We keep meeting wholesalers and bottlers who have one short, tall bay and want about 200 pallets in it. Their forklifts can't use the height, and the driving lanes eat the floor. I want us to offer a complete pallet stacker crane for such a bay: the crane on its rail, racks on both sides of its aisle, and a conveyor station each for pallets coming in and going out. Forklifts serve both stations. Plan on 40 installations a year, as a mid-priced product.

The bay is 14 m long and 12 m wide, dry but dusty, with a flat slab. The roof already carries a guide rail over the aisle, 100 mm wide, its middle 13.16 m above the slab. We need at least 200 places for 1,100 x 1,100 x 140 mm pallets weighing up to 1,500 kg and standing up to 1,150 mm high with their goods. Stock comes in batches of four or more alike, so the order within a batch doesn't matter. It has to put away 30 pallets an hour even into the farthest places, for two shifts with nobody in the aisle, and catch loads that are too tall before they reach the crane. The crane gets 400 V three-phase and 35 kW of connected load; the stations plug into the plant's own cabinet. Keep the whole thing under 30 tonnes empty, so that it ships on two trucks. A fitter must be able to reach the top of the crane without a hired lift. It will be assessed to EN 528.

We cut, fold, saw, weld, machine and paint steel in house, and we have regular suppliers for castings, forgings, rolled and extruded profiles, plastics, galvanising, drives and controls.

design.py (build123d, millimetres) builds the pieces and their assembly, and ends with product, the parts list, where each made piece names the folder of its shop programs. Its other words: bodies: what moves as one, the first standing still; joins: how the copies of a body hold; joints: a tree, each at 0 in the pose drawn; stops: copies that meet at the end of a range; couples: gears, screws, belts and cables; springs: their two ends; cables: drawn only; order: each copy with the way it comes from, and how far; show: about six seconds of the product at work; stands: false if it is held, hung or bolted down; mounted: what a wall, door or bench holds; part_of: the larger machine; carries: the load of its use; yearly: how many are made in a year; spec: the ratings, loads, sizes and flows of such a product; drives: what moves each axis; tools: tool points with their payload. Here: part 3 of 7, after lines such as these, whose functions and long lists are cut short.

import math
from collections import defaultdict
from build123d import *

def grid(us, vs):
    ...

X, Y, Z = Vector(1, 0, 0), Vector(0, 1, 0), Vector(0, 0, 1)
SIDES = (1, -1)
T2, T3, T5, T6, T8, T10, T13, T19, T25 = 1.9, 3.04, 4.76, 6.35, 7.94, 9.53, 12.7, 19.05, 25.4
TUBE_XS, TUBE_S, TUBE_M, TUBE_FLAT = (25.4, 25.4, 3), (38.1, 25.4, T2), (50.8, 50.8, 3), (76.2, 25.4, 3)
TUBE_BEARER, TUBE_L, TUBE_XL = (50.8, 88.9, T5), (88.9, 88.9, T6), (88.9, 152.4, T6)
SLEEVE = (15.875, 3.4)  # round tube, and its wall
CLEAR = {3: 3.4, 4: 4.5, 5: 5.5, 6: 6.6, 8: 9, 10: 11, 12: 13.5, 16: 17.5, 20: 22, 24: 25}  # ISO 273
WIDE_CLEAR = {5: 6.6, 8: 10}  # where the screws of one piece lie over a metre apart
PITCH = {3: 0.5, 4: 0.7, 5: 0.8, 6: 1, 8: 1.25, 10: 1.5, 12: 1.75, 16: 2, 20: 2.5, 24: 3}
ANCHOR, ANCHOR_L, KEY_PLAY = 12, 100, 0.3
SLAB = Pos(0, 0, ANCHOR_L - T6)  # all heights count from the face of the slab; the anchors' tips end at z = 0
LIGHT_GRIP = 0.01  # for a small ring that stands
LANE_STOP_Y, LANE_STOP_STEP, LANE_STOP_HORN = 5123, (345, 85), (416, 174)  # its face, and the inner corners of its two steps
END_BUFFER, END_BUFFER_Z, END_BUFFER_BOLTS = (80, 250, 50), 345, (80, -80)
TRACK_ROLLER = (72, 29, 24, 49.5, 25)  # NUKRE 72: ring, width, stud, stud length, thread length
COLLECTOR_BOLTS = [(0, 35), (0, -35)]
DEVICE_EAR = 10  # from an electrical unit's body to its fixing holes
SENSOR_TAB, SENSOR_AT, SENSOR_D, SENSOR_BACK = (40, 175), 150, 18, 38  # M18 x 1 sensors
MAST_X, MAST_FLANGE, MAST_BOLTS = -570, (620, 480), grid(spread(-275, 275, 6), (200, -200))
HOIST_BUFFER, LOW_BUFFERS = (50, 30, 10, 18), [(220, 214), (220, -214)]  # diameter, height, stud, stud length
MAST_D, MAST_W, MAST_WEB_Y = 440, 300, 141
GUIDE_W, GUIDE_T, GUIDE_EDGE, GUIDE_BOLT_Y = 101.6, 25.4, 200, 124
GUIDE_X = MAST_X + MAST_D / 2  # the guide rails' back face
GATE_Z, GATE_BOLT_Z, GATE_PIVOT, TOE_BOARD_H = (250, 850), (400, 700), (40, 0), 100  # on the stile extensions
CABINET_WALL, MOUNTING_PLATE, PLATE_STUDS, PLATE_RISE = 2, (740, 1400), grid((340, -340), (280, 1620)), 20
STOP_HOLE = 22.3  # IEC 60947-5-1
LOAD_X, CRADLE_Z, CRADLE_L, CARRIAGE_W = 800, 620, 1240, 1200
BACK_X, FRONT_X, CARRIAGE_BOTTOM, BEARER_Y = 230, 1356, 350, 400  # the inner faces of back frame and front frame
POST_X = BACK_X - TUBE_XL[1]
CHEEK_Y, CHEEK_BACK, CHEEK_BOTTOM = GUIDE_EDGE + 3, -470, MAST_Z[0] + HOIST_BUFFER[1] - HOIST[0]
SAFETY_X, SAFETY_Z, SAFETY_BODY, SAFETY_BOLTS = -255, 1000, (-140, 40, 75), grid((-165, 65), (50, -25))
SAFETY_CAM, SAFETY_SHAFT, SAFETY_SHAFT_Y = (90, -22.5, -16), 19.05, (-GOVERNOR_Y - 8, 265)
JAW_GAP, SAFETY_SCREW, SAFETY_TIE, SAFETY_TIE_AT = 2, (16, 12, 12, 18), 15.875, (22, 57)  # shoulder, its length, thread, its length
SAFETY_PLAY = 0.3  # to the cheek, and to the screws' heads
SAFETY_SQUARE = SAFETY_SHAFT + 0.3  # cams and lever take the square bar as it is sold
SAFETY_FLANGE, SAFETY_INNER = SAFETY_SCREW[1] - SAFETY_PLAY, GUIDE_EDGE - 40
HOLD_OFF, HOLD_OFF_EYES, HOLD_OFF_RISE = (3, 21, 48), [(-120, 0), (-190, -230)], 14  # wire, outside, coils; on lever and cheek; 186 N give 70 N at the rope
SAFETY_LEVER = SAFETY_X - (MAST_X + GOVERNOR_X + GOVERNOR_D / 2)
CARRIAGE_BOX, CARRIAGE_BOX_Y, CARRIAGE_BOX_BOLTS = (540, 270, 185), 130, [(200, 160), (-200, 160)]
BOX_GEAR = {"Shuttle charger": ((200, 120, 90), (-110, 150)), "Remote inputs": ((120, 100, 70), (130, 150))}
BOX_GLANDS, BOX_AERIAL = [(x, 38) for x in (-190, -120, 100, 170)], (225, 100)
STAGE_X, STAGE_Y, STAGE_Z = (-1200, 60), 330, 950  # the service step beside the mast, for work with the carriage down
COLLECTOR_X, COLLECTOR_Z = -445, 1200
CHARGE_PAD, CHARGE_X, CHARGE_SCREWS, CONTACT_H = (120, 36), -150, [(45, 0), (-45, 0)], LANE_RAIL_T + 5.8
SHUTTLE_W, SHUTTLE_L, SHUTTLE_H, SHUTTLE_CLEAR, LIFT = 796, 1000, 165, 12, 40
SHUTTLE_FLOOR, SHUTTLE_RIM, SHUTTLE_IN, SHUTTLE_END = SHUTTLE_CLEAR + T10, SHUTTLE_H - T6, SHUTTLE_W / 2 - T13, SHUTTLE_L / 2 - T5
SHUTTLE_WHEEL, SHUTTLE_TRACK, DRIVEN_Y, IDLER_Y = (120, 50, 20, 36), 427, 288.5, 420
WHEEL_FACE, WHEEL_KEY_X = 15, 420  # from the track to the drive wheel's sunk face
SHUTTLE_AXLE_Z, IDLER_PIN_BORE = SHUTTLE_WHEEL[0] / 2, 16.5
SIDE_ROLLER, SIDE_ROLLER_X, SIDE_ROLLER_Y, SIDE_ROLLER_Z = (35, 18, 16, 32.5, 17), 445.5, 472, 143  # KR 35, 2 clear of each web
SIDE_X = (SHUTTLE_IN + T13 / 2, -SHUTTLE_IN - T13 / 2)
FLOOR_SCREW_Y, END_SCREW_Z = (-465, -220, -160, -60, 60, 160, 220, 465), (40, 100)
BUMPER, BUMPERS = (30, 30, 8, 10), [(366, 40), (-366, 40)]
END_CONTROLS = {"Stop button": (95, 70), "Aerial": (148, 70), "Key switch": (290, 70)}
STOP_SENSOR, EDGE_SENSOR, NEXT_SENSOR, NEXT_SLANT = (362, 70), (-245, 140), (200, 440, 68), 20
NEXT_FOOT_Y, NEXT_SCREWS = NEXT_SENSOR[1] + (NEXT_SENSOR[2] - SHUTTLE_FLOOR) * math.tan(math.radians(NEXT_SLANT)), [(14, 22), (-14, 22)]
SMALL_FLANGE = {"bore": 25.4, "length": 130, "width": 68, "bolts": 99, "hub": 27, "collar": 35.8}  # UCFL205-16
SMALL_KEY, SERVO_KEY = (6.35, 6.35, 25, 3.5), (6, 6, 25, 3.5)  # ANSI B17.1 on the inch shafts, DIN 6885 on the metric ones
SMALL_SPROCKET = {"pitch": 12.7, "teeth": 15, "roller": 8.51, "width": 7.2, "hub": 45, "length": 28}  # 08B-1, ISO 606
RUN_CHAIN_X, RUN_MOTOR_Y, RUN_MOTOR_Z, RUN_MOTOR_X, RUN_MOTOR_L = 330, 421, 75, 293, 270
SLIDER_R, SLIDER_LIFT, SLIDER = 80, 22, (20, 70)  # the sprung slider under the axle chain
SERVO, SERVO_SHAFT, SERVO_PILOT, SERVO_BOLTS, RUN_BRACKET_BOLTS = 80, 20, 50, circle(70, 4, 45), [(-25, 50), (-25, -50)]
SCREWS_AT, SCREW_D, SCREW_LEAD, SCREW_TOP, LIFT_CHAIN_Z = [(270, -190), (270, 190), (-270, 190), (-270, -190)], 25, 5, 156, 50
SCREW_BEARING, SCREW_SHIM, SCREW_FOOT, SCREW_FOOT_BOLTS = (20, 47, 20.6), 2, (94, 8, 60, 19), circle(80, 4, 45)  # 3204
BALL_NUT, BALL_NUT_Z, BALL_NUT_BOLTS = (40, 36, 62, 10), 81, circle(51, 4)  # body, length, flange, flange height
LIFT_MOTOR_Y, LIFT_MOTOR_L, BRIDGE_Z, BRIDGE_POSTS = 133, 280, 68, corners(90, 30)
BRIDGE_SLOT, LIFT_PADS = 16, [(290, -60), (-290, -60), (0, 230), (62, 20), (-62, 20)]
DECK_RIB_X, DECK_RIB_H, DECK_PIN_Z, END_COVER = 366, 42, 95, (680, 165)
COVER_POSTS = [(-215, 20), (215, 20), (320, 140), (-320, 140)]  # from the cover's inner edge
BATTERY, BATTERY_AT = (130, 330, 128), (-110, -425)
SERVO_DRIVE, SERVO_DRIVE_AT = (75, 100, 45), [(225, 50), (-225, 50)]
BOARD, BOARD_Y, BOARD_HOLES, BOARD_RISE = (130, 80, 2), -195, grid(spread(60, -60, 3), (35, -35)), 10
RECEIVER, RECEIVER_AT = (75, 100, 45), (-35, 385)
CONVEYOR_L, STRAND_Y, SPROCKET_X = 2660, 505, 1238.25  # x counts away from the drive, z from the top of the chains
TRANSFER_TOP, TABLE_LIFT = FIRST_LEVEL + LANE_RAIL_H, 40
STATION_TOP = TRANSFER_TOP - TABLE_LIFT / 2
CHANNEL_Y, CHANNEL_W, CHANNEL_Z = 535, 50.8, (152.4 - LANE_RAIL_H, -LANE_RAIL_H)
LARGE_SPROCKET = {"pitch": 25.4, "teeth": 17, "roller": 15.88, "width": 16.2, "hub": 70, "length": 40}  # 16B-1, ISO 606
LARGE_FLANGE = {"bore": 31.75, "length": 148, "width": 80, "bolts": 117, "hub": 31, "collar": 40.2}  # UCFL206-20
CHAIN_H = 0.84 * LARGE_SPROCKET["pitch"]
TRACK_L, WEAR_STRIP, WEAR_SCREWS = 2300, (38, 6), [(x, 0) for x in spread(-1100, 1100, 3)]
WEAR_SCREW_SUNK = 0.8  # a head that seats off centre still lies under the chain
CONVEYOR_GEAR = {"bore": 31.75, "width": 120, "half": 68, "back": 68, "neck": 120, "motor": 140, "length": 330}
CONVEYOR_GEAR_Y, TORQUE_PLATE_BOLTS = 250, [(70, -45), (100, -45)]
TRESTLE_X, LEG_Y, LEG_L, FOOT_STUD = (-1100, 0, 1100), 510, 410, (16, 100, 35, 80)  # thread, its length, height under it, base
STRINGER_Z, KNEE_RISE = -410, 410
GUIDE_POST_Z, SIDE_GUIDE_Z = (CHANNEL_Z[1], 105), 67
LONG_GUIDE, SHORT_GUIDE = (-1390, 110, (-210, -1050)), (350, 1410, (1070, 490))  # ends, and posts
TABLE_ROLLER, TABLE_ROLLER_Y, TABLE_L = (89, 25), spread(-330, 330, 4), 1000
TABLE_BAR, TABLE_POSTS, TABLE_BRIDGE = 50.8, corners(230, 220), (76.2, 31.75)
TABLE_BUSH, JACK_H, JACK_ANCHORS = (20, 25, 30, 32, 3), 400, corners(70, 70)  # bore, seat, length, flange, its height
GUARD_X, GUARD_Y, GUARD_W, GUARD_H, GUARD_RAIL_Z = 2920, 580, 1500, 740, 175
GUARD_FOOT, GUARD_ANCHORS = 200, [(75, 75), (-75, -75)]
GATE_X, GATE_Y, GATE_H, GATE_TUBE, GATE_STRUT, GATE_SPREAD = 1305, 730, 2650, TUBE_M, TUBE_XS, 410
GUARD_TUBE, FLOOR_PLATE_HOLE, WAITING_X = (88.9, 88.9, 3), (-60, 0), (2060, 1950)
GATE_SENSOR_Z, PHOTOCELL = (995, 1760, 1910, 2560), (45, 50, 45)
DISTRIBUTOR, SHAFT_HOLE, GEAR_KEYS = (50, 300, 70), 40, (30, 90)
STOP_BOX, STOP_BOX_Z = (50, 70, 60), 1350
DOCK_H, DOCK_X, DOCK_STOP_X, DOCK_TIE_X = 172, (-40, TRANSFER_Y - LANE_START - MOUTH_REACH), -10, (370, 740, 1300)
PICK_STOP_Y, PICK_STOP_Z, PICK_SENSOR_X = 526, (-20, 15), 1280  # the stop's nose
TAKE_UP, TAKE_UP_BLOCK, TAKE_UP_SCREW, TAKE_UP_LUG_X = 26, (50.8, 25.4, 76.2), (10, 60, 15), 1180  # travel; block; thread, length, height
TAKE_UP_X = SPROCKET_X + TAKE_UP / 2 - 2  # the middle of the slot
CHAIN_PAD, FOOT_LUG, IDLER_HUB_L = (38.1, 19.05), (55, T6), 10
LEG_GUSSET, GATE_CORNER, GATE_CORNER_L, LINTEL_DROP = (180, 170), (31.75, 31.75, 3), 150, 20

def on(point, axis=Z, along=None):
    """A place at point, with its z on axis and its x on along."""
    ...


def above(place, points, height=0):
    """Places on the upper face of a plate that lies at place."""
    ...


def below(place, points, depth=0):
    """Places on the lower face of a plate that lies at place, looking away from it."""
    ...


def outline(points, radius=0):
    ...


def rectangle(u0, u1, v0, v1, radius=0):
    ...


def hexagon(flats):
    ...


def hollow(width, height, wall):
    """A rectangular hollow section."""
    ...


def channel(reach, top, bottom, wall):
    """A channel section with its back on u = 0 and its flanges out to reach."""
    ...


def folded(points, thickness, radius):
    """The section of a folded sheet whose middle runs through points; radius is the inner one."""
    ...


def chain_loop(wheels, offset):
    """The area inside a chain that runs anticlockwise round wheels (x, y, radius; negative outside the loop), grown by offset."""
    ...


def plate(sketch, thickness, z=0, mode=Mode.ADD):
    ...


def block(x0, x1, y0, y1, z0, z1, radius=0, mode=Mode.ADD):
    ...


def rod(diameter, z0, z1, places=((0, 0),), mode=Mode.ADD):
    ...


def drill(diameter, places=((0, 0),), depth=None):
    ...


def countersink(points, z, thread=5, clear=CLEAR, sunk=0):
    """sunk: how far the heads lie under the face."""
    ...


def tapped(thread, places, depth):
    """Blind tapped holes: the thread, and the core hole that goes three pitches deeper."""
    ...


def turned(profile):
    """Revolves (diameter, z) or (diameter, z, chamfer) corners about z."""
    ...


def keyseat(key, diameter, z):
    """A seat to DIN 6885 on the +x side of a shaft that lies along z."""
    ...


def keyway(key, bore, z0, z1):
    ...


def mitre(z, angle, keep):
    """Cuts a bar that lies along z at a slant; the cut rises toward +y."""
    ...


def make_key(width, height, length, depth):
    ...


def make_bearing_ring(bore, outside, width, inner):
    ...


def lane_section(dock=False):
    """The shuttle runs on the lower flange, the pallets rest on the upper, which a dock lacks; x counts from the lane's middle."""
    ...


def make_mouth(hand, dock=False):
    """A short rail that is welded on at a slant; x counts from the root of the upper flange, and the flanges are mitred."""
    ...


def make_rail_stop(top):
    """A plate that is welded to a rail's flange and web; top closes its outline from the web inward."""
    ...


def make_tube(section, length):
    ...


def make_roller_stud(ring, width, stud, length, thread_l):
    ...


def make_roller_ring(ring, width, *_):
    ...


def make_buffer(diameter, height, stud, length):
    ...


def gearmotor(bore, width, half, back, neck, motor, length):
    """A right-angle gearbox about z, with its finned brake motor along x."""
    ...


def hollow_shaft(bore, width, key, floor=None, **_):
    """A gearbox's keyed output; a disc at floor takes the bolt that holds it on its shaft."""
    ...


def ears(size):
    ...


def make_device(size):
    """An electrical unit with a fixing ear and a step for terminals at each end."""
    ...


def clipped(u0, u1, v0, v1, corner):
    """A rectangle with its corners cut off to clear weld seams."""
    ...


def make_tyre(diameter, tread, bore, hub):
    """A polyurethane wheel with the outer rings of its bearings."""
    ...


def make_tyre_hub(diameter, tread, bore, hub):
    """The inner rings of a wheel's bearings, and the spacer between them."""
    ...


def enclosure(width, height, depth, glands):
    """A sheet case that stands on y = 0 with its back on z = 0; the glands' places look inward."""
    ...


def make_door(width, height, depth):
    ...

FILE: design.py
def make_safety_gear():
    """About the cam's axis, with the cheek's outer face at z = 0. It floats on its slots, so that the cam draws the sprung jaw against the rail's back."""
    (back, front, half), (cam, *centre), inner = SAFETY_BODY, SAFETY_CAM, SAFETY_INNER - CHEEK_Y - T25
    with BuildPart() as gear:
        block(back, front, -half, half, inner, SAFETY_PLAY, 12)
        block(back - 45, front + 45, -half, half, SAFETY_PLAY, SAFETY_FLANGE, 12)
        block(GUIDE_X - SAFETY_X - JAW_GAP, GUIDE_X + GUIDE_T - SAFETY_X + 3, -half, half, inner, -T25, mode=Mode.SUBTRACT)
        block(GUIDE_X - SAFETY_X, 30, centre[1] - cam / 2, cam / 2, inner + 7.9, -T25 - 4.9, mode=Mode.SUBTRACT)
        drill(36.1)
        drill(CLEAR[8], [SAFETY_TIE_AT])
        with BuildSketch():
            with Locations(*[(x - JAW_GAP / 2, y) for x, y in SAFETY_BOLTS]):
                SlotOverall(SAFETY_SCREW[0] + JAW_GAP + 0.04, SAFETY_SCREW[0] + 0.2)
        extrude(amount=SAFETY_FLANGE, mode=Mode.SUBTRACT)
    return gear.part


def make_safety_screw():
    shoulder, length, thread, thread_l = SAFETY_SCREW
    with BuildPart() as screw:
        turned([(0, -thread_l), (thread, -thread_l, 1), (thread, 0), (shoulder, 0), (shoulder, length), (24, length), (24, length + 11, 1), (0, length + 11)])
        plate(hexagon(8), 6, length + 5, Mode.SUBTRACT)
    return screw.part


def make_safety_tie():
    with BuildPart() as tie:
        rod(SAFETY_TIE, -SAFETY_INNER, SAFETY_INNER)
        tapped(8, [(0, 0, s * SAFETY_INNER) for s in SIDES], 24)
    return tie.part


def make_hold_off_spring():
    wire, outside, _ = HOLD_OFF
    length, radius = math.dist(*HOLD_OFF_EYES), (outside - wire) / 2
    eye = radius - wire / 2 - 5
    with BuildPart() as spring:
        rod(outside, eye + radius, length - eye - radius)
        rod(outside - 2 * wire, eye + radius + wire, length - eye - radius - wire, mode=Mode.SUBTRACT)
        for z in (eye, length - eye):
            rod(outside, -wire / 2, wire / 2, [on((0, 0, z), X)])
            drill(outside - 2 * wire, [on((0, 0, z), X)])
    return spring.part


def make_safety_cam():
    (cam, *centre), inner = SAFETY_CAM, SAFETY_INNER - CHEEK_Y - T25
    with BuildPart() as eccentric:
        rod(36, inner, 16)
        rod(cam, inner + 8, -T25 - 5, [tuple(centre)])
        Box(SAFETY_SQUARE, SAFETY_SQUARE, 200, mode=Mode.SUBTRACT)
    return eccentric.part


def make_far_safety_gear():
    with BuildPart() as gear:
        mirror(make_safety_gear(), Plane.XY)
    return gear.part


def make_far_safety_cam():
    with BuildPart() as eccentric:
        mirror(make_safety_cam(), Plane.XY)
    return eccentric.part


def make_safety_shaft():
    with BuildPart() as shaft:
        block(-SAFETY_SHAFT / 2, SAFETY_SHAFT / 2, -SAFETY_SHAFT / 2, SAFETY_SHAFT / 2, -SAFETY_SHAFT_Y[1], SAFETY_SHAFT_Y[0] + 8)
        drill(6, [on((0, 0, s * (CHEEK_Y + T25 + 19)), Y) for s in SIDES])
    return shaft.part


def make_spring_pin():
    with BuildPart() as pin:
        turned([(3.6, -18), (6, -18, 0.6), (6, 18, 0.6), (3.6, 18)])
    return pin.part


def make_safety_lever():
    with BuildPart() as lever:
        plate(outline([(25, -25), (25, 25), (-SAFETY_LEVER - 15, 15), (-SAFETY_LEVER - 15, -15)], 8), T6)
        Box(SAFETY_SQUARE, SAFETY_SQUARE, 20, mode=Mode.SUBTRACT)
        drill(10, [(-SAFETY_LEVER, 0), HOLD_OFF_EYES[0]])
    return lever.part


def make_rope_grip():
    with BuildPart() as grip:
        block(-10, 10, -35, 35, 0, 16, 4)
        rod(10, -8, 0)
    return grip.part


def make_stage_bearer():
    return make_tube(TUBE_BEARER, POST_X - STAGE_X[0])


def make_stage_floor():
    with BuildPart() as floor:
        plate(rectangle(*STAGE_X, STAGE_Y, CARRIAGE_W / 2, 15), T6)
    return floor.part


def make_carriage_box():
    with BuildPart() as box:
        enclosure(*CARRIAGE_BOX, BOX_GLANDS)
        drill(CLEAR[8], [on((x, 0, z), Y) for x, z in CARRIAGE_BOX_BOLTS], 5)
        drill(STOP_HOLE, [box_aerial()], 5)
        block(-240, 240, 65, 235, CABINET_WALL, 12)  # mounting plate
        drill(5, box_nuts(), 9)
    return box.part


def box_nuts():
    return [(x + u, y + v, 12) for size, (x, y) in BOX_GEAR.values() for u, v in ears(size)]


def box_aerial():
    return on((BOX_AERIAL[0], CARRIAGE_BOX[1], BOX_AERIAL[1]), Y)


def make_carriage_box_door():
    return make_door(*CARRIAGE_BOX)


def make_carriage_collector():
    bar, floor = MAST_X - COLLECTOR_X, MAST_WEB_Y + 20.2 - CHEEK_Y - T25
    with BuildPart() as collector:
        block(bar - 20, 20, -50, 50, 0, 6, 6)
        block(bar - 18, bar + 18, -45, 45, floor, 30, 5)  # sprung shoes
        drill(CLEAR[8], COLLECTOR_BOLTS)
    return collector.part


def make_contact_block(height):
    with BuildPart() as contact:
        with BuildSketch():
            RectangleRounded(*CHARGE_PAD, 4)
        extrude(amount=height)
        chamfer(contact.edges().group_by(Axis.Z)[-1], 2)
        countersink(CHARGE_SCREWS, height)
    return contact.part


def make_charging_contact():
    return make_contact_block(CONTACT_H)


def make_grommet():
    wall = TUBE_BEARER[2]
    with BuildPart() as grommet:
        turned([(8.2, -2), (16, -2, 1), (16, 0), (CLEAR[10], 0), (CLEAR[10], wall), (12.4, wall), (10.5, wall + 2.5), (8.2, wall + 2.5)])
    return grommet.part


# ---------------------------------------------------------------- Chain drives and flanged bearings


def pitch_radius(pitch, teeth, **_):
    return pitch / 2 / math.sin(math.pi / teeth)


def set_screw_place(bore, z):
    """A set screw M6 x 6 that bears on the shaft, a quarter turn from the key."""
    return on((0, bore / 2 + 6, z), Y)


def make_set_screw():
    with BuildPart() as screw:
        turned([(0, -6), (6, -6, 1), (6, 0), (0, 0)])
        plate(hexagon(3), 2.5, -2.5, Mode.SUBTRACT)
    return screw.part


def teeth_ring(pitch, teeth, roller, width, **_):
    radius = pitch_radius(pitch, teeth)
    root, tip, step = radius - roller / 2, radius + 0.2 * pitch, 360 / teeth
    flank = ((root, -0.14), (root, 0.14), (radius, 0.34), (tip, 0.44), (tip, 0.56), (radius, 0.66))
    plate(outline([tuple(Vector(r, 0).rotate(Axis.Z, (k + share) * step))[:2] for k in range(teeth) for r, share in flank]), width, -width / 2)


def hub_middle(width, length, **_):
    return (length - width) / 2


def make_sprocket(sizes, bore, key=SMALL_KEY):
    with BuildPart() as sprocket:
        teeth_ring(**sizes)
        rod(sizes["hub"], 0, sizes["length"] - sizes["width"] / 2)
        drill(bore)
        keyway(key, bore, -sizes["width"], sizes["length"])
        rod(6, -8, sizes["hub"], [set_screw_place(bore, sizes["length"] / 2)], Mode.SUBTRACT)
    return sprocket.part


def make_chain(wheels, pitch, width, **_):
    with BuildPart() as chain:
        extrude(chain_loop(wheels, 0.42 * pitch), 0.67 * pitch, both=True)
        extrude(chain_loop(wheels, -0.42 * pitch), pitch, both=True, mode=Mode.SUBTRACT)
        for x, y, radius in wheels:
            rod(2 * (abs(radius) + 0.2 * pitch), -width / 2 - 0.2, width / 2 + 0.2, [(x, y)], Mode.SUBTRACT)
    return chain.part


def make_chain_pad():
    diameter, height = CHAIN_PAD
    with BuildPart() as pad:
        rod(diameter, 0, height)
        countersink([(0, 0)], height)
    return pad.part


def make_small_key():
    return make_key(*SMALL_KEY)


def make_servo_key():
    return make_key(*SERVO_KEY)


def flange_bolts(bolts, **_):
    return [(s * bolts / 2, 0) for s in SIDES]


def make_flange_housing(bore, length, width, bolts, hub, collar):
    with BuildPart() as housing:
        ear = (length - bolts) / 2
        with BuildSketch():
            Circle(width / 2)
            with Locations(*flange_bolts(bolts)):
                Circle(ear)
            half = [(bolts / 2 + 0.37 * ear, 0.92 * ear), (0.18 * width, 0.46 * width), (-0.18 * width, 0.46 * width), (-bolts / 2 - 0.37 * ear, 0.92 * ear)]
            add(outline(half + [(-x, -y) for x, y in half]))
        extrude(amount=14)
        rod(width - 6, 0, hub)
        drill(bore + 12.1)
        rod(bore + 20.1, 9.9, 20.1, mode=Mode.SUBTRACT)
        drill(CLEAR[12], flange_bolts(bolts))
    return housing.part


def make_flange_insert(bore, collar, **_):
    with BuildPart() as insert:
        rod(bore + 12, 2, collar)
        rod(bore + 20, 10, 20)
        drill(bore)
        drill(6, [set_screw_place(bore, collar - 4.5)], 8)
    return insert.part


# ---------------------------------------------------------------- Shuttle


def make_shuttle_floor():
    holes = {3: [(x, BOARD_Y + y) for x, y in BOARD_HOLES],
             5: [(x + u, y + v) for x, y in SERVO_DRIVE_AT for u, v in ears(SERVO_DRIVE)] + [(BATTERY_AT[0] + v, BATTERY_AT[1]) for _, v in ears(BATTERY)]
             + [(CHARGE_X + x, BEARER_Y) for x, _ in CHARGE_SCREWS] + [(-RUN_CHAIN_X, v) for _, v in ears(SLIDER)] + [(RECEIVER_AT[0], RECEIVER_AT[1] + v) for _, v in ears(RECEIVER)]
             + [(s * (u - NEXT_SENSOR[0]), s * (NEXT_FOOT_Y + v)) for s in SIDES for u, v in NEXT_SCREWS] + LIFT_PADS,
             6: [(x + u, y + v) for x, y in SCREWS_AT for u, v in SCREW_FOOT_BOLTS] + [(x, LIFT_MOTOR_Y + y) for x, y in BRIDGE_POSTS] + cover_posts(),
             8: [(RUN_MOTOR_X + x, RUN_MOTOR_Y + y) for x, y in RUN_BRACKET_BOLTS]}
    with BuildPart() as floor:
        plate(rectangle(-SHUTTLE_W / 2 - 2, SHUTTLE_W / 2 + 2, -SHUTTLE_END, SHUTTLE_END), T10)
        with Locations(Rot(180, 0, 0)):
            countersink(grid(SIDE_X, FLOOR_SCREW_Y), 0, 6)
        for thread, points in holes.items():
            drill(thread, points)
        drill(15, [(CHARGE_X, BEARER_Y)])  # charging lead
    return floor.part


def cover_posts():
    return [(s * x, s * (SHUTTLE_L / 2 - END_COVER[1] + y)) for s in SIDES for x, y in COVER_POSTS]


def make_shuttle_side():
    with BuildPart() as side:
        plate(rectangle(-SHUTTLE_END, SHUTTLE_END, SHUTTLE_FLOOR, SHUTTLE_RIM), T13)
        tapped(6, [on((y, SHUTTLE_FLOOR, T13 / 2), Y) for y in FLOOR_SCREW_Y] + [on((s * SHUTTLE_END, z, T13 / 2), X) for s in SIDES for z in END_SCREW_Z], 13)
        drill(40, [(s * DRIVEN_Y, SHUTTLE_AXLE_Z) for s in SIDES])
        drill(12, [(s * DRIVEN_Y + y, SHUTTLE_AXLE_Z) for s in SIDES for y, _ in flange_bolts(**SMALL_FLANGE)] + [(0, DECK_PIN_Z)])
        drill(16, [(s * IDLER_Y, SHUTTLE_AXLE_Z) for s in SIDES])
    return side.part


def make_shuttle_end():
    with BuildPart() as end:
        plate(rectangle(-SHUTTLE_W / 2, SHUTTLE_W / 2, SHUTTLE_CLEAR, SHUTTLE_RIM, 3), T5)
        drill(STOP_HOLE, END_CONTROLS.values())
        drill(SENSOR_D, [STOP_SENSOR])
        drill(25, [(NEXT_SENSOR[0], NEXT_SENSOR[2] + (SHUTTLE_END - NEXT_SENSOR[1]) * math.tan(math.radians(NEXT_SLANT)))])  # window
        drill(BUMPER[2], BUMPERS)
        drill(CLEAR[6], grid(SIDE_X, END_SCREW_Z))
    return end.part


def make_sensor_bracket():
    """Its sensor's axis meets the back of the slanted leg."""
    foot, lean = Vector(NEXT_FOOT_Y, SHUTTLE_FLOOR), Y.rotate(Axis.Z, NEXT_SLANT)
    middle = Vector(NEXT_SENSOR[1:]) - foot + X.rotate(Axis.Z, NEXT_SLANT) * T3 / 2
    with BuildPart() as bracket:
        extrude(Plane.YZ * folded([(32, T3 / 2), middle - lean * (middle.Y - T3 / 2) / lean.Y, middle + lean * 18], T3, 4), 22, both=True)
        drill(CLEAR[5], NEXT_SCREWS, 5)
        drill(SENSOR_D, [next_sensor_seat()], 5)
    return bracket.part


def next_sensor_seat():
    return on((0, NEXT_SENSOR[1] - NEXT_FOOT_Y, NEXT_SENSOR[2] - SHUTTLE_FLOOR), Y.rotate(Axis.X, NEXT_SLANT))


def make_side_roller_lug():
    """Its round nose lies inside the roller, which so meets a mouth first."""
    root, nose = SHUTTLE_W / 2 - SIDE_ROLLER_X, SIDE_ROLLER[0] / 2 - 2.5
    with BuildPart() as lug:
        plate(outline([(root, -20), (-nose, -nose), (0, -nose), (0, nose), (-nose, nose), (root, 20)]), T19)
        rod(2 * nose, 0, T19)
        drill(SIDE_ROLLER[2])
    return lug.part


def make_side_roller_stud():
    return make_roller_stud(*SIDE_ROLLER)


def make_side_roller_ring():
    return make_roller_ring(*SIDE_ROLLER)


def make_bumper():
    return make_buffer(*BUMPER)


def make_key_switch():
    with BuildPart() as switch:
        turned([(0, -47), (20, -47), (20, -14), (22, -14), (22, 0), (29.5, 0), (29.5, 14, 2), (0, 14)])
        block(-1, 1, -6, 6, 8, 14, mode=Mode.SUBTRACT)
    return switch.part


def make_aerial():
    with BuildPart() as aerial:
        turned([(0, -47), (8, -47), (8, -14), (22, -14), (22, 0), (46, 0), (46, 16, 6), (0, 16)])
    return aerial.part


def make_shuttle_axle():
    bore, half = SMALL_FLANGE["bore"], SHUTTLE_TRACK + WHEEL_FACE - 0.5
    with BuildPart() as axle:
        rod(bore, -half, half)
        tapped(10, [(0, 0, s * half) for s in SIDES], 18)
        for s in SIDES:
            keyseat(SMALL_KEY, bore, s * WHEEL_KEY_X)
            keyseat(SMALL_KEY, bore, s * (RUN_CHAIN_X - hub_middle(**SMALL_SPROCKET)))
    return axle.part


def make_drive_wheel():
    """Its boss reaches through the side plate to the bearing."""
    (diameter, tread, *_), bore, boss = SHUTTLE_WHEEL, SMALL_FLANGE["bore"], SHUTTLE_IN - 2 - SHUTTLE_TRACK
    with BuildPart() as wheel:
        turned([(bore, boss, 1), (36, boss), (36, -tread / 2), (diameter, -tread / 2, 3), (diameter, tread / 2, 3), (44, tread / 2), (40, WHEEL_FACE), (bore, WHEEL_FACE)])
        keyway(SMALL_KEY, bore, -tread, tread)
    return wheel.part


def make_idler_wheel():
    return make_tyre(*SHUTTLE_WHEEL)


def make_idler_wheel_hub():
    return make_tyre_hub(*SHUTTLE_WHEEL)


def make_idler_pin():
    """A sleeve with a collar: the bolt through it clamps wheel and sleeve to the side plate."""
    _, _, bore, hub = SHUTTLE_WHEEL
    collar = SHUTTLE_TRACK - (hub + SHUTTLE_W) / 2
    with BuildPart() as pin:
        turned([(IDLER_PIN_BORE, 0), (44, 0, 0.5), (44, collar - 1, 0.5), (bore + 6, collar - 1), (bore + 6, collar), (bore - 0.04, collar), (bore - 0.04, collar + hub - 0.5, 0.5),
                (IDLER_PIN_BORE, collar + hub - 0.5)])
    return pin.part


def make_axle_bearing():
    return make_flange_housing(**SMALL_FLANGE)


def make_axle_bearing_insert():
    return make_flange_insert(**SMALL_FLANGE)


def make_axle_sprocket():
    return make_sprocket(SMALL_SPROCKET, SMALL_FLANGE["bore"])


def make_small_sprocket():
    return make_sprocket(SMALL_SPROCKET, SERVO_SHAFT, SERVO_KEY)


def make_motor_chain():
    radius = pitch_radius(**SMALL_SPROCKET)
    return make_chain([(DRIVEN_Y, SHUTTLE_AXLE_Z, radius), (RUN_MOTOR_Y, RUN_MOTOR_Z, radius)], **SMALL_SPROCKET)


def slider_z():
    """The centre of the slider's arc."""
    return SHUTTLE_AXLE_Z - pitch_radius(**SMALL_SPROCKET) + SLIDER_LIFT - SLIDER_R


def make_axle_chain():
    return make_chain([(s * DRIVEN_Y, SHUTTLE_AXLE_Z, pitch_radius(**SMALL_SPROCKET)) for s in SIDES] + [(0, slider_z(), -SLIDER_R)], **SMALL_SPROCKET)

def make_chain_tensioner():
    width, length = SLIDER
    with BuildPart() as slider:
        rod(2 * SLIDER_R - 0.85 * SMALL_SPROCKET["pitch"], -width / 2, width / 2, [on((0, 0, slider_z() - SHUTTLE_FLOOR), X)])
        block(-width, width, -length / 2, length / 2, 0, SLIDER_R, mode=Mode.INTERSECT)
        block(-width / 2, width / 2, -length / 2 - 2 * DEVICE_EAR, length / 2 + 2 * DEVICE_EAR, 0, 3)
        drill(CLEAR[5], ears(SLIDER))
    return slider.part


def make_lift_chain():
    radius = pitch_radius(**SMALL_SPROCKET)
    return make_chain([(x, y, radius) for x, y in SCREWS_AT] + [(0, LIFT_MOTOR_Y, -radius)], **SMALL_SPROCKET)


def servo_face():
    """The output end of a servo gearbox, whose shaft points to -z."""
    rod(SERVO_PILOT, -3, 0)
    rod(SERVO_SHAFT + 0.1, -3, 30, mode=Mode.SUBTRACT)
    rod(40.1, 9.9, 30.1, mode=Mode.SUBTRACT)
    drill(6, SERVO_BOLTS, 12)


def make_servo_output(sprocket_z):
    with BuildPart() as shaft:
        turned([(0, sprocket_z - 14), (SERVO_SHAFT, sprocket_z - 14, 0.5), (SERVO_SHAFT, 10), (40, 10), (40, 30), (0, 30)])
        keyseat(SERVO_KEY, SERVO_SHAFT, sprocket_z)
    return shaft.part


def make_run_gearmotor():
    with BuildPart() as unit:
        rod(SERVO, 0, 90)
        plate(clipped(-SERVO / 2, SERVO / 2, -SERVO / 2, SERVO / 2, 9), RUN_MOTOR_L - 115, 90)
        rod(SERVO - 14, 90, RUN_MOTOR_L)  # encoder
        block(0, SERVO / 2 + 14, -14, 14, RUN_MOTOR_L - 70, RUN_MOTOR_L - 35, 3)  # sockets
        servo_face()
    return unit.part


def make_run_gear_output():
    return make_servo_output(RUN_MOTOR_X - RUN_CHAIN_X + hub_middle(**SMALL_SPROCKET))


def make_lift_gearmotor():
    along = on((0, 0, SERVO / 2), -Y)
    with BuildPart() as unit:
        block(-SERVO / 2, SERVO / 2, -SERVO / 2, SERVO / 2, 0, SERVO, 6)
        rod(SERVO - 14, 0, LIFT_MOTOR_L, [along])
        extrude(Plane(along).offset(100) * clipped(-SERVO / 2, SERVO / 2, -SERVO / 2, SERVO / 2, 9), LIFT_MOTOR_L - 125, dir=-Y)
        block(-SERVO / 2 - 14, 0, 35 - LIFT_MOTOR_L, 70 - LIFT_MOTOR_L, 26, 54, 3)  # sockets
        servo_face()
    return unit.part


def make_lift_gear_output():
    return make_servo_output(LIFT_CHAIN_Z - hub_middle(**SMALL_SPROCKET) - BRIDGE_Z - T6)


def make_run_motor_bracket():
    rise = RUN_MOTOR_Z - SHUTTLE_FLOOR
    with BuildPart() as bracket:
        extrude(Plane.XZ * folded([(-45, T5 / 2), (T5 / 2, T5 / 2), (T5 / 2, rise + 42)], T5, 6), 64, both=True)
        drill(SERVO_PILOT + 0.3, [on((0, 0, rise), X)], 10)
        drill(CLEAR[6], above(on((0, 0, rise), X), SERVO_BOLTS), 10)
        with BuildSketch():
            with Locations(*RUN_BRACKET_BOLTS):
                SlotCenterToCenter(5, CLEAR[8], rotation=90)  # to tension the chain
        extrude(amount=T5, mode=Mode.SUBTRACT)
    return bracket.part


def make_lift_motor_bridge():
    with BuildPart() as bridge:
        with BuildSketch():
            RectangleRounded(2 * BRIDGE_POSTS[0][0] + 28, 2 * BRIDGE_POSTS[0][1] + BRIDGE_SLOT + 26, 6)
            with Locations(*BRIDGE_POSTS):
                SlotCenterToCenter(BRIDGE_SLOT, CLEAR[6], rotation=90, mode=Mode.SUBTRACT)  # to tension the chain
        extrude(amount=T6)
        drill(SERVO_PILOT + 0.3)
        drill(CLEAR[6], SERVO_BOLTS)
    return bridge.part


def make_bridge_post():
    with BuildPart() as post:
        rod(SLEEVE[0], 0, BRIDGE_Z - SHUTTLE_FLOOR)
        drill(SLEEVE[0] - 2 * SLEEVE[1])
    return post.part


def screw_bearing_z():
    return LIFT_CHAIN_Z - SMALL_SPROCKET["width"] / 2 - SCREW_SHIM - SCREW_BEARING[2]


def make_screw_foot():
    (flange, rim, boss, height), seat, floor = SCREW_FOOT, SCREW_BEARING[1] - LIGHT_GRIP, screw_bearing_z() - SHUTTLE_FLOOR
    with BuildPart() as foot:
        turned([(seat - 7, 0), (flange, 0, 0.5), (flange, rim, 0.5), (boss, rim), (boss, height, 0.5), (seat, height, 0.5), (seat, floor), (seat - 7, floor)])
        drill(CLEAR[6], SCREW_FOOT_BOLTS)
    return foot.part


def make_screw_bearing_outer_ring():
    return make_bearing_ring(*SCREW_BEARING, inner=False)


def make_screw_bearing_inner_ring():
    return make_bearing_ring(*SCREW_BEARING, inner=True)


def make_shim_ring():
    with BuildPart() as ring:
        rod(28, 0, SCREW_SHIM)
        drill(SERVO_SHAFT + 0.1)
    return ring.part


def make_ball_screw():
    middle = LIFT_CHAIN_Z + hub_middle(**SMALL_SPROCKET)
    shoulder = middle + SMALL_SPROCKET["length"] / 2
    with BuildPart() as screw:
        turned([(0, screw_bearing_z()), (SERVO_SHAFT, screw_bearing_z(), 0.5), (SERVO_SHAFT, shoulder), (SCREW_D, shoulder), (SCREW_D, SCREW_TOP, 1), (0, SCREW_TOP)])
        keyseat(SERVO_KEY, SERVO_SHAFT, middle)
    return screw.part


def make_ball_nut():
    body, length, flange, rim = BALL_NUT
    with BuildPart() as nut:
        rod(flange, 0, rim)
        rod(body - 0.04, 0, length)
        drill(SCREW_D + 0.1)
        drill(CLEAR[5], BALL_NUT_BOLTS)
    return nut.part


def make_deck_post():
    body, _, flange, rim = BALL_NUT
    height = SHUTTLE_RIM - BALL_NUT_Z - rim
    with BuildPart() as post:
        turned([(body, 0, 0.5), (flange, 0, 0.5), (flange, height, 0.5), (body, height, 0.5)])
        tapped(5, [(u, v, z) for u, v in BALL_NUT_BOLTS for z in (0, height)], 12)
    return post.part


def make_lifting_deck():
    notch, edge = END_COVER[0] / 2 + 3, SHUTTLE_L / 2 - END_COVER[1] - 3
    half = [(SHUTTLE_W / 2, SHUTTLE_L / 2), (notch, SHUTTLE_L / 2), (notch, edge), (-notch, edge), (-notch, SHUTTLE_L / 2), (-SHUTTLE_W / 2, SHUTTLE_L / 2)]
    with BuildPart() as deck:
        plate(outline(half + [(-x, -y) for x, y in half], 5), T6)
        countersink([(x + u, y + v) for x, y in SCREWS_AT for u, v in BALL_NUT_BOLTS], T6)
    return deck.part


def make_deck_rib():
    """Its slot runs on a pin in the side plate, and ends the lift."""
    half = [(30, DECK_PIN_Z - LIFT - 22), (50, SHUTTLE_RIM - DECK_RIB_H), (SHUTTLE_END - 8, SHUTTLE_RIM - DECK_RIB_H), (SHUTTLE_END - 8, SHUTTLE_RIM)]
    with BuildPart() as rib:
        with BuildSketch():
            add(outline(half + [(-y, z) for y, z in half[::-1]]))
            with Locations((0, DECK_PIN_Z - LIFT / 2 + 1.3)):
                SlotCenterToCenter(LIFT + 2, 12.6, rotation=90, mode=Mode.SUBTRACT)
        extrude(amount=T13)
    return rib.part


def make_end_cover():
    with BuildPart() as cover:
        plate(rectangle(-END_COVER[0] / 2, END_COVER[0] / 2, 0, END_COVER[1], 5), T5)
        countersink(COVER_POSTS, T5)
        drill(SENSOR_D, [EDGE_SENSOR])
    return cover.part


def make_cover_post():
    height = SHUTTLE_RIM - SHUTTLE_FLOOR
    with BuildPart() as post:
        plate(hexagon(10), height)
        rod(6, -8, 0)
        drill(5, [(0, 0, height)], 14)
    return post.part


def make_battery():
    return make_device(BATTERY)


def make_servo_drive():
    return make_device(SERVO_DRIVE)


def make_safety_receiver():
    return make_device(RECEIVER)


def make_charging_pad():
    return make_contact_block(SHUTTLE_CLEAR - 6)


def make_board_standoff():
    with BuildPart() as standoff:
        plate(hexagon(5.5), BOARD_RISE)
        rod(3, -6, 0)
        drill(3, [(0, 0, BOARD_RISE)], 6)
    return standoff.part


def make_control_board():
    with BuildPart() as board:
        with BuildSketch():
            Rectangle(*BOARD[:2])
        extrude(amount=BOARD[2])
        drill(3.2, BOARD_HOLES)
    return board.part


# ---------------------------------------------------------------- Conveyors, guards and gates


def sprocket_z():
    return -CHAIN_H / 2 - pitch_radius(**LARGE_SPROCKET)


def make_side_channel(side):
    """The drive shaft passes at the -x end; the idler's bolt has room to slide at the other."""
    drive = on((-SPROCKET_X, 0, sprocket_z()), Y)
    with BuildPart() as beam:
        extrude(Plane.YZ * channel(CHANNEL_W, *CHANNEL_Z, T6), CONVEYOR_L / 2, both=True)
        with Locations(Rot(0, 0, 90 - 90 * side)):
            drill(SHAFT_HOLE, [drive], 10)
            drill(CLEAR[12], above(drive, flange_bolts(**LARGE_FLANGE)), 10)
            drill(TAKE_UP + CLEAR[20], [on((TAKE_UP_X, 0, sprocket_z()), Y)], 10)
    return beam.part


def make_left_channel():
    return make_side_channel(1)


def make_right_channel():
    return make_side_channel(-1)


def make_take_up_plate():
    with BuildPart() as guide:
        with BuildSketch():
            RectangleRounded(100, 80, 6)
            SlotCenterToCenter(TAKE_UP, CLEAR[20], mode=Mode.SUBTRACT)
        extrude(amount=T6)
    return guide.part


def make_take_up_block():
    width, height, length = TAKE_UP_BLOCK
    with BuildPart() as slider:
        block(-width / 2, width / 2, -length / 2, length / 2, 0, height)
        drill(CLEAR[20])
    return slider.part


def make_take_up_lug():
    thread, _, height = TAKE_UP_SCREW
    with BuildPart() as lug:
        plate(rectangle(-20, 20, 0, 2 * height), T13)
        drill(thread, [(0, height)])
    return lug.part


def make_cross_tie():
    half = CHANNEL_Y + CHANNEL_W
    with BuildPart() as tie:
        plate(hollow(*TUBE_M), 2 * half)
        drill(5, [on((0, -TUBE_M[1] / 2, half + s * STRAND_Y), Y) for s in SIDES], 6)
    return tie.part


def make_conveyor_leg():
    return make_tube(TUBE_M, LEG_L)


def make_leg_gusset():
    """It ties a leg to the channel above, and is notched for the cross tie."""
    (width, height), notch = LEG_GUSSET, TUBE_M[0] / 2 + 6
    half = [(notch, -2 * notch), (notch, 0), (width / 2, 0), (width / 2, -height / 2), (18, -height)]
    with BuildPart() as gusset:
        plate(outline(half + [(-x, z) for x, z in half[::-1]]), T5)
    return gusset.part


def make_leg_plate():
    with BuildPart() as end:
        plate(rectangle(-30, 30, -30, 30, 6), T10)
        drill(FOOT_STUD[0])
    return end.part


def make_levelling_foot(lug=False):
    thread, length, height, base = FOOT_STUD
    with BuildPart() as foot:
        turned([(0, 0), (base, 0), (base, FOOT_LUG[1]), (28, 20), (thread, 20), (thread, height + length, 1), (0, height + length)])
        plate(hexagon(24), 9, height - 9)
        if lug:
            block(0, FOOT_LUG[0] + 18, -18, 18, 0, FOOT_LUG[1], 12)
            drill(CLEAR[ANCHOR], [(FOOT_LUG[0], 0)])
    return foot.part


def make_anchored_foot():
    return make_levelling_foot(lug=True)


def make_stringer():
    return make_tube(TUBE_M, TRESTLE_X[2] - TUBE_M[0])


def make_leg_tie():
    with BuildPart() as tie:
        extrude(hollow(*TUBE_M), LEG_Y - TUBE_M[0] / 2, both=True)
        drill(5, [on((0, TUBE_M[1] / 2, v), Y) for _, v in ears(DISTRIBUTOR)], 6)
    return tie.part


def make_field_distributor():
    return make_device(DISTRIBUTOR)


def make_chain_track():
    with BuildPart() as track:
        extrude(hollow(*TUBE_M), TRACK_L / 2, both=True)
        drill(5, [on((STRAND_Y - CHANNEL_Y + TUBE_M[0] / 2, TUBE_M[1] / 2, x), Y) for x, _ in WEAR_SCREWS], 6)
    return track.part


def make_wear_strip():
    with BuildPart() as strip:
        plate(rectangle(-TRACK_L / 2, TRACK_L / 2, -WEAR_STRIP[0] / 2, WEAR_STRIP[0] / 2), WEAR_STRIP[1])
        countersink(WEAR_SCREWS, WEAR_STRIP[1], clear=WIDE_CLEAR, sunk=WEAR_SCREW_SUNK)
    return strip.part


def conveyor_keys():
    hub = STRAND_Y - hub_middle(**LARGE_SPROCKET)
    return [-hub, *(CONVEYOR_GEAR_Y + z for z in GEAR_KEYS), hub]


def make_conveyor_shaft():
    bore, half = LARGE_FLANGE["bore"], CHANNEL_Y + 48
    with BuildPart() as shaft:
        rod(bore, -half, half)
        for z in conveyor_keys():
            keyseat(SMALL_KEY, bore, z)
    return shaft.part


def make_shaft_bearing():
    return make_flange_housing(**LARGE_FLANGE)


def make_shaft_bearing_insert():
    return make_flange_insert(**LARGE_FLANGE)


def make_drive_sprocket():
    return make_sprocket(LARGE_SPROCKET, LARGE_FLANGE["bore"])


def make_idler_sprocket():
    with BuildPart() as sprocket:
        teeth_ring(**LARGE_SPROCKET)
        drill(32.1)
        rod(42.1, -4.1, 4.1, mode=Mode.SUBTRACT)
    return sprocket.part


def make_idler_sprocket_hub():
    with BuildPart() as hub:
        rod(32, STRAND_Y - CHANNEL_Y + T6, IDLER_HUB_L)
        rod(42, -4, 4)
        drill(20)
    return hub.part


def make_conveyor_chain():
    return make_chain([(s * SPROCKET_X, sprocket_z(), pitch_radius(**LARGE_SPROCKET)) for s in SIDES], **LARGE_SPROCKET)


def make_conveyor_gearmotor():
    with BuildPart() as unit:
        gearmotor(**CONVEYOR_GEAR)
        drill(10, TORQUE_PLATE_BOLTS, 18)
    return unit.part


def make_conveyor_gear_output():
    with BuildPart() as shaft:
        hollow_shaft(key=SMALL_KEY, **CONVEYOR_GEAR)
    return shaft.part


def make_torque_plate():
    with BuildPart() as arm:
        foot = CHANNEL_Z[1] - sprocket_z()
        plate(outline([(52, foot), (160, foot), (160, -60), (112, -32), (52, -32)]), T6)
        drill(CLEAR[10], TORQUE_PLATE_BOLTS)
    return arm.part


def make_docking_rail():
    """The shuttle runs in on these, between the chains of a transfer conveyor; the web guides its side rollers."""
    with BuildPart() as rail:
        extrude(lane_section(dock=True), (DOCK_X[1] - DOCK_X[0]) / 2, both=True)
    return rail.part


def make_right_dock_mouth():
    return make_mouth(1, dock=True)


def make_left_dock_mouth():
    return make_mouth(-1, dock=True)


def make_dock_stop():
    return make_rail_stop([LANE_STOP_STEP])


def make_pick_stop():
    """It caps a channel and ends the pallet's run; the shuttle lifts the pallet over it."""
    (chin, top), edge = PICK_STOP_Z, CHANNEL_Y + CHANNEL_W
    with BuildPart() as stop:
        plate(outline([(CHANNEL_Y, CHANNEL_Z[1]), (edge, CHANNEL_Z[1]), (edge, top), (PICK_STOP_Y, top), (PICK_STOP_Y, chin), (CHANNEL_Y, CHANNEL_Z[0])]), T13, -T13 / 2)
    return stop.part


def make_guide_post():
    return make_tube(TUBE_S, GUIDE_POST_Z[1] - GUIDE_POST_Z[0])


def make_long_side_guide():
    return make_tube(TUBE_FLAT, LONG_GUIDE[1] - LONG_GUIDE[0])


def make_short_side_guide():
    return make_tube(TUBE_FLAT, SHORT_GUIDE[1] - SHORT_GUIDE[0])


def make_pallet_stop():
    return make_tube(TUBE_FLAT, 2 * (CHANNEL_Y - 4))


def make_strut(section, rise):
    """A brace at 45 degrees, from a floor plate to a post."""
    length = rise * math.sqrt(2)
    with BuildPart() as strut:
        plate(hollow(*section), length + 2 * section[1], -section[1])
        mitre(0, 45, Keep.TOP)
        mitre(length, -45, Keep.BOTTOM)
    return strut.part


def make_knee_brace():
    return make_strut(TUBE_M, KNEE_RISE)


def make_floor_plate():
    with BuildPart() as foot:
        plate(rectangle(-85, 50, -45, 45, 6), T6)
        drill(CLEAR[ANCHOR], [FLOOR_PLATE_HOLE])
    return foot.part


def make_table_bridge():
    with BuildPart() as bridge:
        block(-TABLE_BRIDGE[0] / 2, TABLE_BRIDGE[0] / 2, -CHANNEL_Y - CHANNEL_W, CHANNEL_Y + CHANNEL_W, -TABLE_BRIDGE[1], 0)
        drill(TABLE_BUSH[1], [(0, y) for _, y in TABLE_POSTS[:2]])
    return bridge.part


def make_table_bush():
    bore, seat, length, flange, rim = TABLE_BUSH
    with BuildPart() as bush:
        turned([(bore + 0.06, rim - length), (seat, rim - length, 0.5), (seat, 0), (flange, 0), (flange, rim), (bore + 0.06, rim)])
    return bush.part


def table_post_length():
    return TABLE_BUSH[4] + TABLE_BRIDGE[1] + TABLE_LIFT


def make_table_post():
    with BuildPart() as screw:
        rod(16, 0, 22)
        rod(TABLE_BUSH[0], -table_post_length(), 0)
        rod(30, -table_post_length() - 14, -table_post_length())
        plate(hexagon(10), 8, -table_post_length() - 14, Mode.SUBTRACT)
    return screw.part


def make_table_runner():
    with BuildPart() as runner:
        block(-TABLE_L / 2, TABLE_L / 2, -TABLE_BAR / 2, TABLE_BAR / 2, 0, TABLE_BAR)
        tapped(16, [(x, 0) for x, _ in TABLE_POSTS[::2]], 26)
    return runner.part


def make_table_yoke():
    half = TABLE_POSTS[0][1] - TABLE_BAR / 2
    with BuildPart() as yoke:
        block(-TABLE_BAR, TABLE_BAR, -half, half, 0, TABLE_BAR)
        drill(CLEAR[16])
    return yoke.part


def table_roller_z():
    return -(TABLE_LIFT + TABLE_ROLLER[0]) / 2


def make_table_end():
    with BuildPart() as end:
        plate(rectangle(TABLE_ROLLER_Y[0] - 50, TABLE_ROLLER_Y[-1] + 50, CHANNEL_Z[1] + TABLE_BUSH[4], table_roller_z() + 25, 6), T13)
        drill(CLEAR[12], [(y, table_roller_z()) for y in TABLE_ROLLER_Y])
    return end.part


def make_motor_roller():
    diameter, spindle = TABLE_ROLLER
    half = [(spindle + 0.1, TABLE_L / 2 - 40), (spindle + 0.1, TABLE_L / 2 - 25), (diameter, TABLE_L / 2 - 25, 2)]
    with BuildPart() as shell:
        turned([(d, s * z, *rest) for s in SIDES for d, z, *rest in ([(diameter - 6, TABLE_L / 2 - 40)] + half)[::s]])
    return shell.part


def make_motor_roller_stator():
    with BuildPart() as stator:
        rod(TABLE_ROLLER[1], -TABLE_L / 2, TABLE_L / 2)
        rod(TABLE_ROLLER[0] - 8, TABLE_L / 2 - 340, TABLE_L / 2 - 40.1)
        rod(45, 40.1 - TABLE_L / 2, 55 - TABLE_L / 2)
        drill(12, [(0, 0, s * TABLE_L / 2) for s in SIDES], 20)
    return stator.part


def make_table_jack():
    along = on((0, -60, 95), -Y)
    with BuildPart() as jack:
        block(-92, 92, -92, 92, 0, T13, 10)
        block(-50, 50, -62, 50, 0, 160, 12)
        rod(76, 0, JACK_H)
        rod(140, 30, 330, [along])
        rod(90, 0, 30, [along])
        block(-40, 40, -260, -160, 95, 200, 6)
        rod(45.1, 170, JACK_H, mode=Mode.SUBTRACT)
        drill(CLEAR[ANCHOR], JACK_ANCHORS, 15)
    return jack.part


def jack_reach():
    return STATION_TOP + CHANNEL_Z[1] + TABLE_BUSH[4]


def make_table_jack_ram():
    with BuildPart() as ram:
        rod(45, 175, jack_reach())
        drill(16, [(0, 0, jack_reach())], 30)
    return ram.part


def make_guard_foot():
    with BuildPart() as foot:
        with BuildSketch():
            RectangleRounded(GUARD_FOOT, GUARD_FOOT, 8)
        extrude(amount=T6)
        drill(CLEAR[ANCHOR], GUARD_ANCHORS + [(0, 0)])
    return foot.part


def make_guard_post():
    return make_tube(GUARD_TUBE, GUARD_H - GUARD_TUBE[1] - T6)


def make_guard_top_rail():
    return make_tube(GUARD_TUBE, GUARD_W - 2 * T3)


def make_guard_cap():
    with BuildPart() as cap:
        with BuildSketch():
            RectangleRounded(*GUARD_TUBE[:2], 2 * GUARD_TUBE[2])
        extrude(amount=T3)
        drill(4)  # vent
    return cap.part


def make_guard_low_rail():
    return make_tube(GUARD_TUBE, 2 * GUARD_Y - GUARD_TUBE[0])


def make_gate_foot():
    return make_floor_plate()


def make_gate_post():
    with BuildPart() as post:
        plate(hollow(*GATE_TUBE), GATE_H - T6, T6)
        drill(5, [on((0, GATE_TUBE[1] / 2, z + v), Y) for z in GATE_SENSOR_Z for _, v in ears(PHOTOCELL)], 6)
        drill(5, [on((0, 0, STOP_BOX_Z + v), X) for _, v in ears(STOP_BOX)])
    return post.part


def make_gate_strut():
    return make_strut(GATE_STRUT, GATE_SPREAD - GATE_TUBE[0] / 2)


def make_gate_lintel():
    return make_tube(GATE_STRUT, 2 * GATE_Y - GATE_TUBE[1])


def make_gate_corner():
    """A sleeve over the lintel's end."""
    return make_tube(GATE_CORNER, GATE_CORNER_L)


def make_photocell():
    return make_device(PHOTOCELL)


def make_stop_box():
    with BuildPart() as box:
        add(make_device(STOP_BOX))
        drill(22, [(0, 0, STOP_BOX[2])], 50)
    return box.part


# ---------------------------------------------------------------- Bill of materials

S235, S355, C45, ALLOY, ZINC_SHEET = "mild steel S235", "structural steel S355", "steel C45", "alloy steel 42CrMo4", "galvanised steel DX51D"
YELLOW, BLUE, GREY, DARK, LIGHT, MOTOR_GREY = "#f0ee18 paint", "#1e2650 paint", "#a4a6a2 paint", "#26262a paint", "#dcdcd6 paint", "#5c666c paint"
PIECES = {}


def made(material, finish, *names, folder=None):
    for name in names:
        PIECES[name] = {"folder": folder or name.lower().replace(" ", "_").replace("-", "_"), "material": material, "finish": finish}


def bought(name, sold_as, material, finish, grams, **more):
    PIECES[name] = {"bought": sold_as, "material": material, "finish": finish, "grams": grams, **more}


def threads(diameter, places, depth, male=False, pitch=None):
    """Threads that run from each place against its z."""
    places = [place if isinstance(place, Location) else Pos(*place) for place in places]
    return [{"male": male, "d": diameter, "pitch": pitch or PITCH[diameter], "from": listed(place.position), "to": listed((place * Pos(0, 0, -depth)).position)} for place in places]


def listed(vector):
    return [round(v, 4) + 0.0 for v in vector]


def on_slab(point):
    return listed(SLAB.position + Vector(point))


bought("Anchor", "concrete screw anchor 12 x 100, hexagon head", "zinc steel", "zinc steel", 100)

made(S355, BLUE, "Lower upright", "Upper upright", "Upright extension")
made(S235, BLUE, "Diagonal brace", "Level brace", "Row spacer", "Rack beam", "Rail bracket", "Sign batten")
made(S235, YELLOW, "Rack foot")
made(S355, YELLOW, "Lane stop")
made(S355, "zinc steel", "Lane rail", "Right lane mouth", "Left lane mouth")
made("aluminium 5052-H32", YELLOW, "Sign half")
bought("Pallet", "plastic pallet 1100 x 1100, ISO 6780", "HDPE", "#2f8fe0 plastic", 20000, prop=True)
bought("Carton", "pallet carton with goods", "card", "#d49a5a paint", 400000, prop=True)

made(S355, YELLOW, "Beam chord", "Beam web", "Beam diaphragm", "Beam flange", "Mast flange", "Block cheek", "Block nose", "Roller plate", "Derailment hook")
made(S235, YELLOW, "Outrigger", "Service deck", "Block cover", "Sensor tab", "Limit flag", "Target plate")
made(C45, YELLOW, "Closed housing", "Open housing")
made(S355, DARK, "End post", "End post foot")
made(ALLOY, "steel", "Travel wheel", "Idler axle", "Drive axle")
made(C45, "steel", "Axle spacer")
made("acetal (POM)", "#f0ee18 plastic", "Rail scraper")
bought("Floor rail", "rolled rail S30, DIN 5901, 12 m", "steel", "#4a4a4c paint", 360000)
bought("Rail clip", "forged rail clip for S30", "steel", "blackened steel", 150)
bought("End buffer", "cellular polyurethane crane buffer 80 x 250 x 50 on a steel back", "polyurethane", "#e4e630 plastic", 1500, threads=threads(10, below(Location(), [(0, v) for v in END_BUFFER_BOLTS]), 20))
bought("Hoist buffer", "rubber stop buffer 50 x 30, stud M10", "rubber", "black rubber", 110, threads=threads(10, [(0, 0, 0)], HOIST_BUFFER[3], male=True))
bought("Floor conductor", "shrouded conductor bar, 4 poles, 400 V 100 A, with hangers", "PVC", "dark grey plastic", 24000)
bought("Floor collector", "sprung current collector, 4 poles, 100 A, with towing arm", "PA6", "black plastic", 1500)
bought("Range finder", "laser range finder, 24 V, 30 m, Ethernet", "aluminium", "#2a62b0 paint", 800)
bought("Reflector", "reflector 80 x 60 for a laser range finder", "acrylic", "white plastic", 55)
bought("Sensor", "photoelectric sensor M18 x 1, 24 V, M12 plug", "brass", "nickel", 60, threads=threads(SENSOR_D, [(0, 0, 18)], 46, male=True, pitch=1))
bought("Track roller stud", "stud track roller bearing NUKRE 72 with eccentric collar", "bearing steel", "bright steel", 450, threads=threads(24, [(0, 0, TRACK_ROLLER[4] - TRACK_ROLLER[3])], TRACK_ROLLER[4], male=True, pitch=1.5))
bought("Track roller ring", "stud track roller bearing NUKRE 72 with eccentric collar", "bearing steel", "blackened steel", 570)
bought("Roller bearing outer ring", "sealed spherical roller bearing BS2-2213-2RS, 65 x 120 x 38", "bearing steel", "bright steel", 1150)
bought("Roller bearing inner ring", "sealed spherical roller bearing BS2-2213-2RS, 65 x 120 x 38", "bearing steel", "bright steel", 550)
bought("Axle seal", "radial shaft seal DIN 3760 A 60 x 80 x 8", "rubber NBR", "black rubber", 18)
TRAVEL_UNIT = "helical-bevel gearbox 9:1, hollow shaft 60, with asynchronous servo motor 400 V 11 kW, brake, encoder and torque arm"
bought("Travel gearmotor", TRAVEL_UNIT, "cast iron", MOTOR_GREY, 150000)
bought("Travel gear output", TRAVEL_UNIT, "steel", "steel", 7000)

SECTIONS = ("Lower", "Middle", "Upper")
made(S355, YELLOW, *(f"{section} {side} plate" for section in SECTIONS for side in ("front", "back", "side")), "Hoist back plate", "Bulkhead", "Splice lug", "Stop lug",
     "Head base", "Head cheek", "Head front", "Head top", "Hoist base", "Gear cheek", "Bearing cheek")
made(C45, YELLOW, *(f"{section} guide rail" for section in SECTIONS), "Top roller pin")
made(S235, YELLOW, "Rope guard", "Keeper plate", "Pin cap")
made(C45, DARK, "Sheave")
made(ALLOY, "steel", "Sheave pin")
made(S355, "steel", "Drum", "Drum disc", "Drum drive stub", "Drum end stub")
made(S235, "zinc steel", "End washer")
made(S235, DARK, "Ladder stile", "Stile extension", "Ladder rung", "Standoff bar", "Standoff", "Standoff foot",
     "Platform back", "Platform bearer", "Platform floor", "Guard hoop", "Knee rail", "Toe board")
bought("Fall arrest rail", "rigid fall arrest rail EN 353-1 with end stops, in joined lengths, 11.6 m", "aluminium", "aluminium", 12000)
bought("Platform gate hinge", "self-closing safety gate ISO 14122-4, 450 wide, with spring hinge", "steel", DARK, 600,
       threads=threads(6, [on((TUBE_S[0] / 2, 0, z), -X) for z in GATE_BOLT_Z], 4))
bought("Platform gate", "self-closing safety gate ISO 14122-4, 450 wide, with spring hinge", "aluminium", DARK, 2600)
made(ZINC_SHEET, "zinc steel", "Mounting plate")
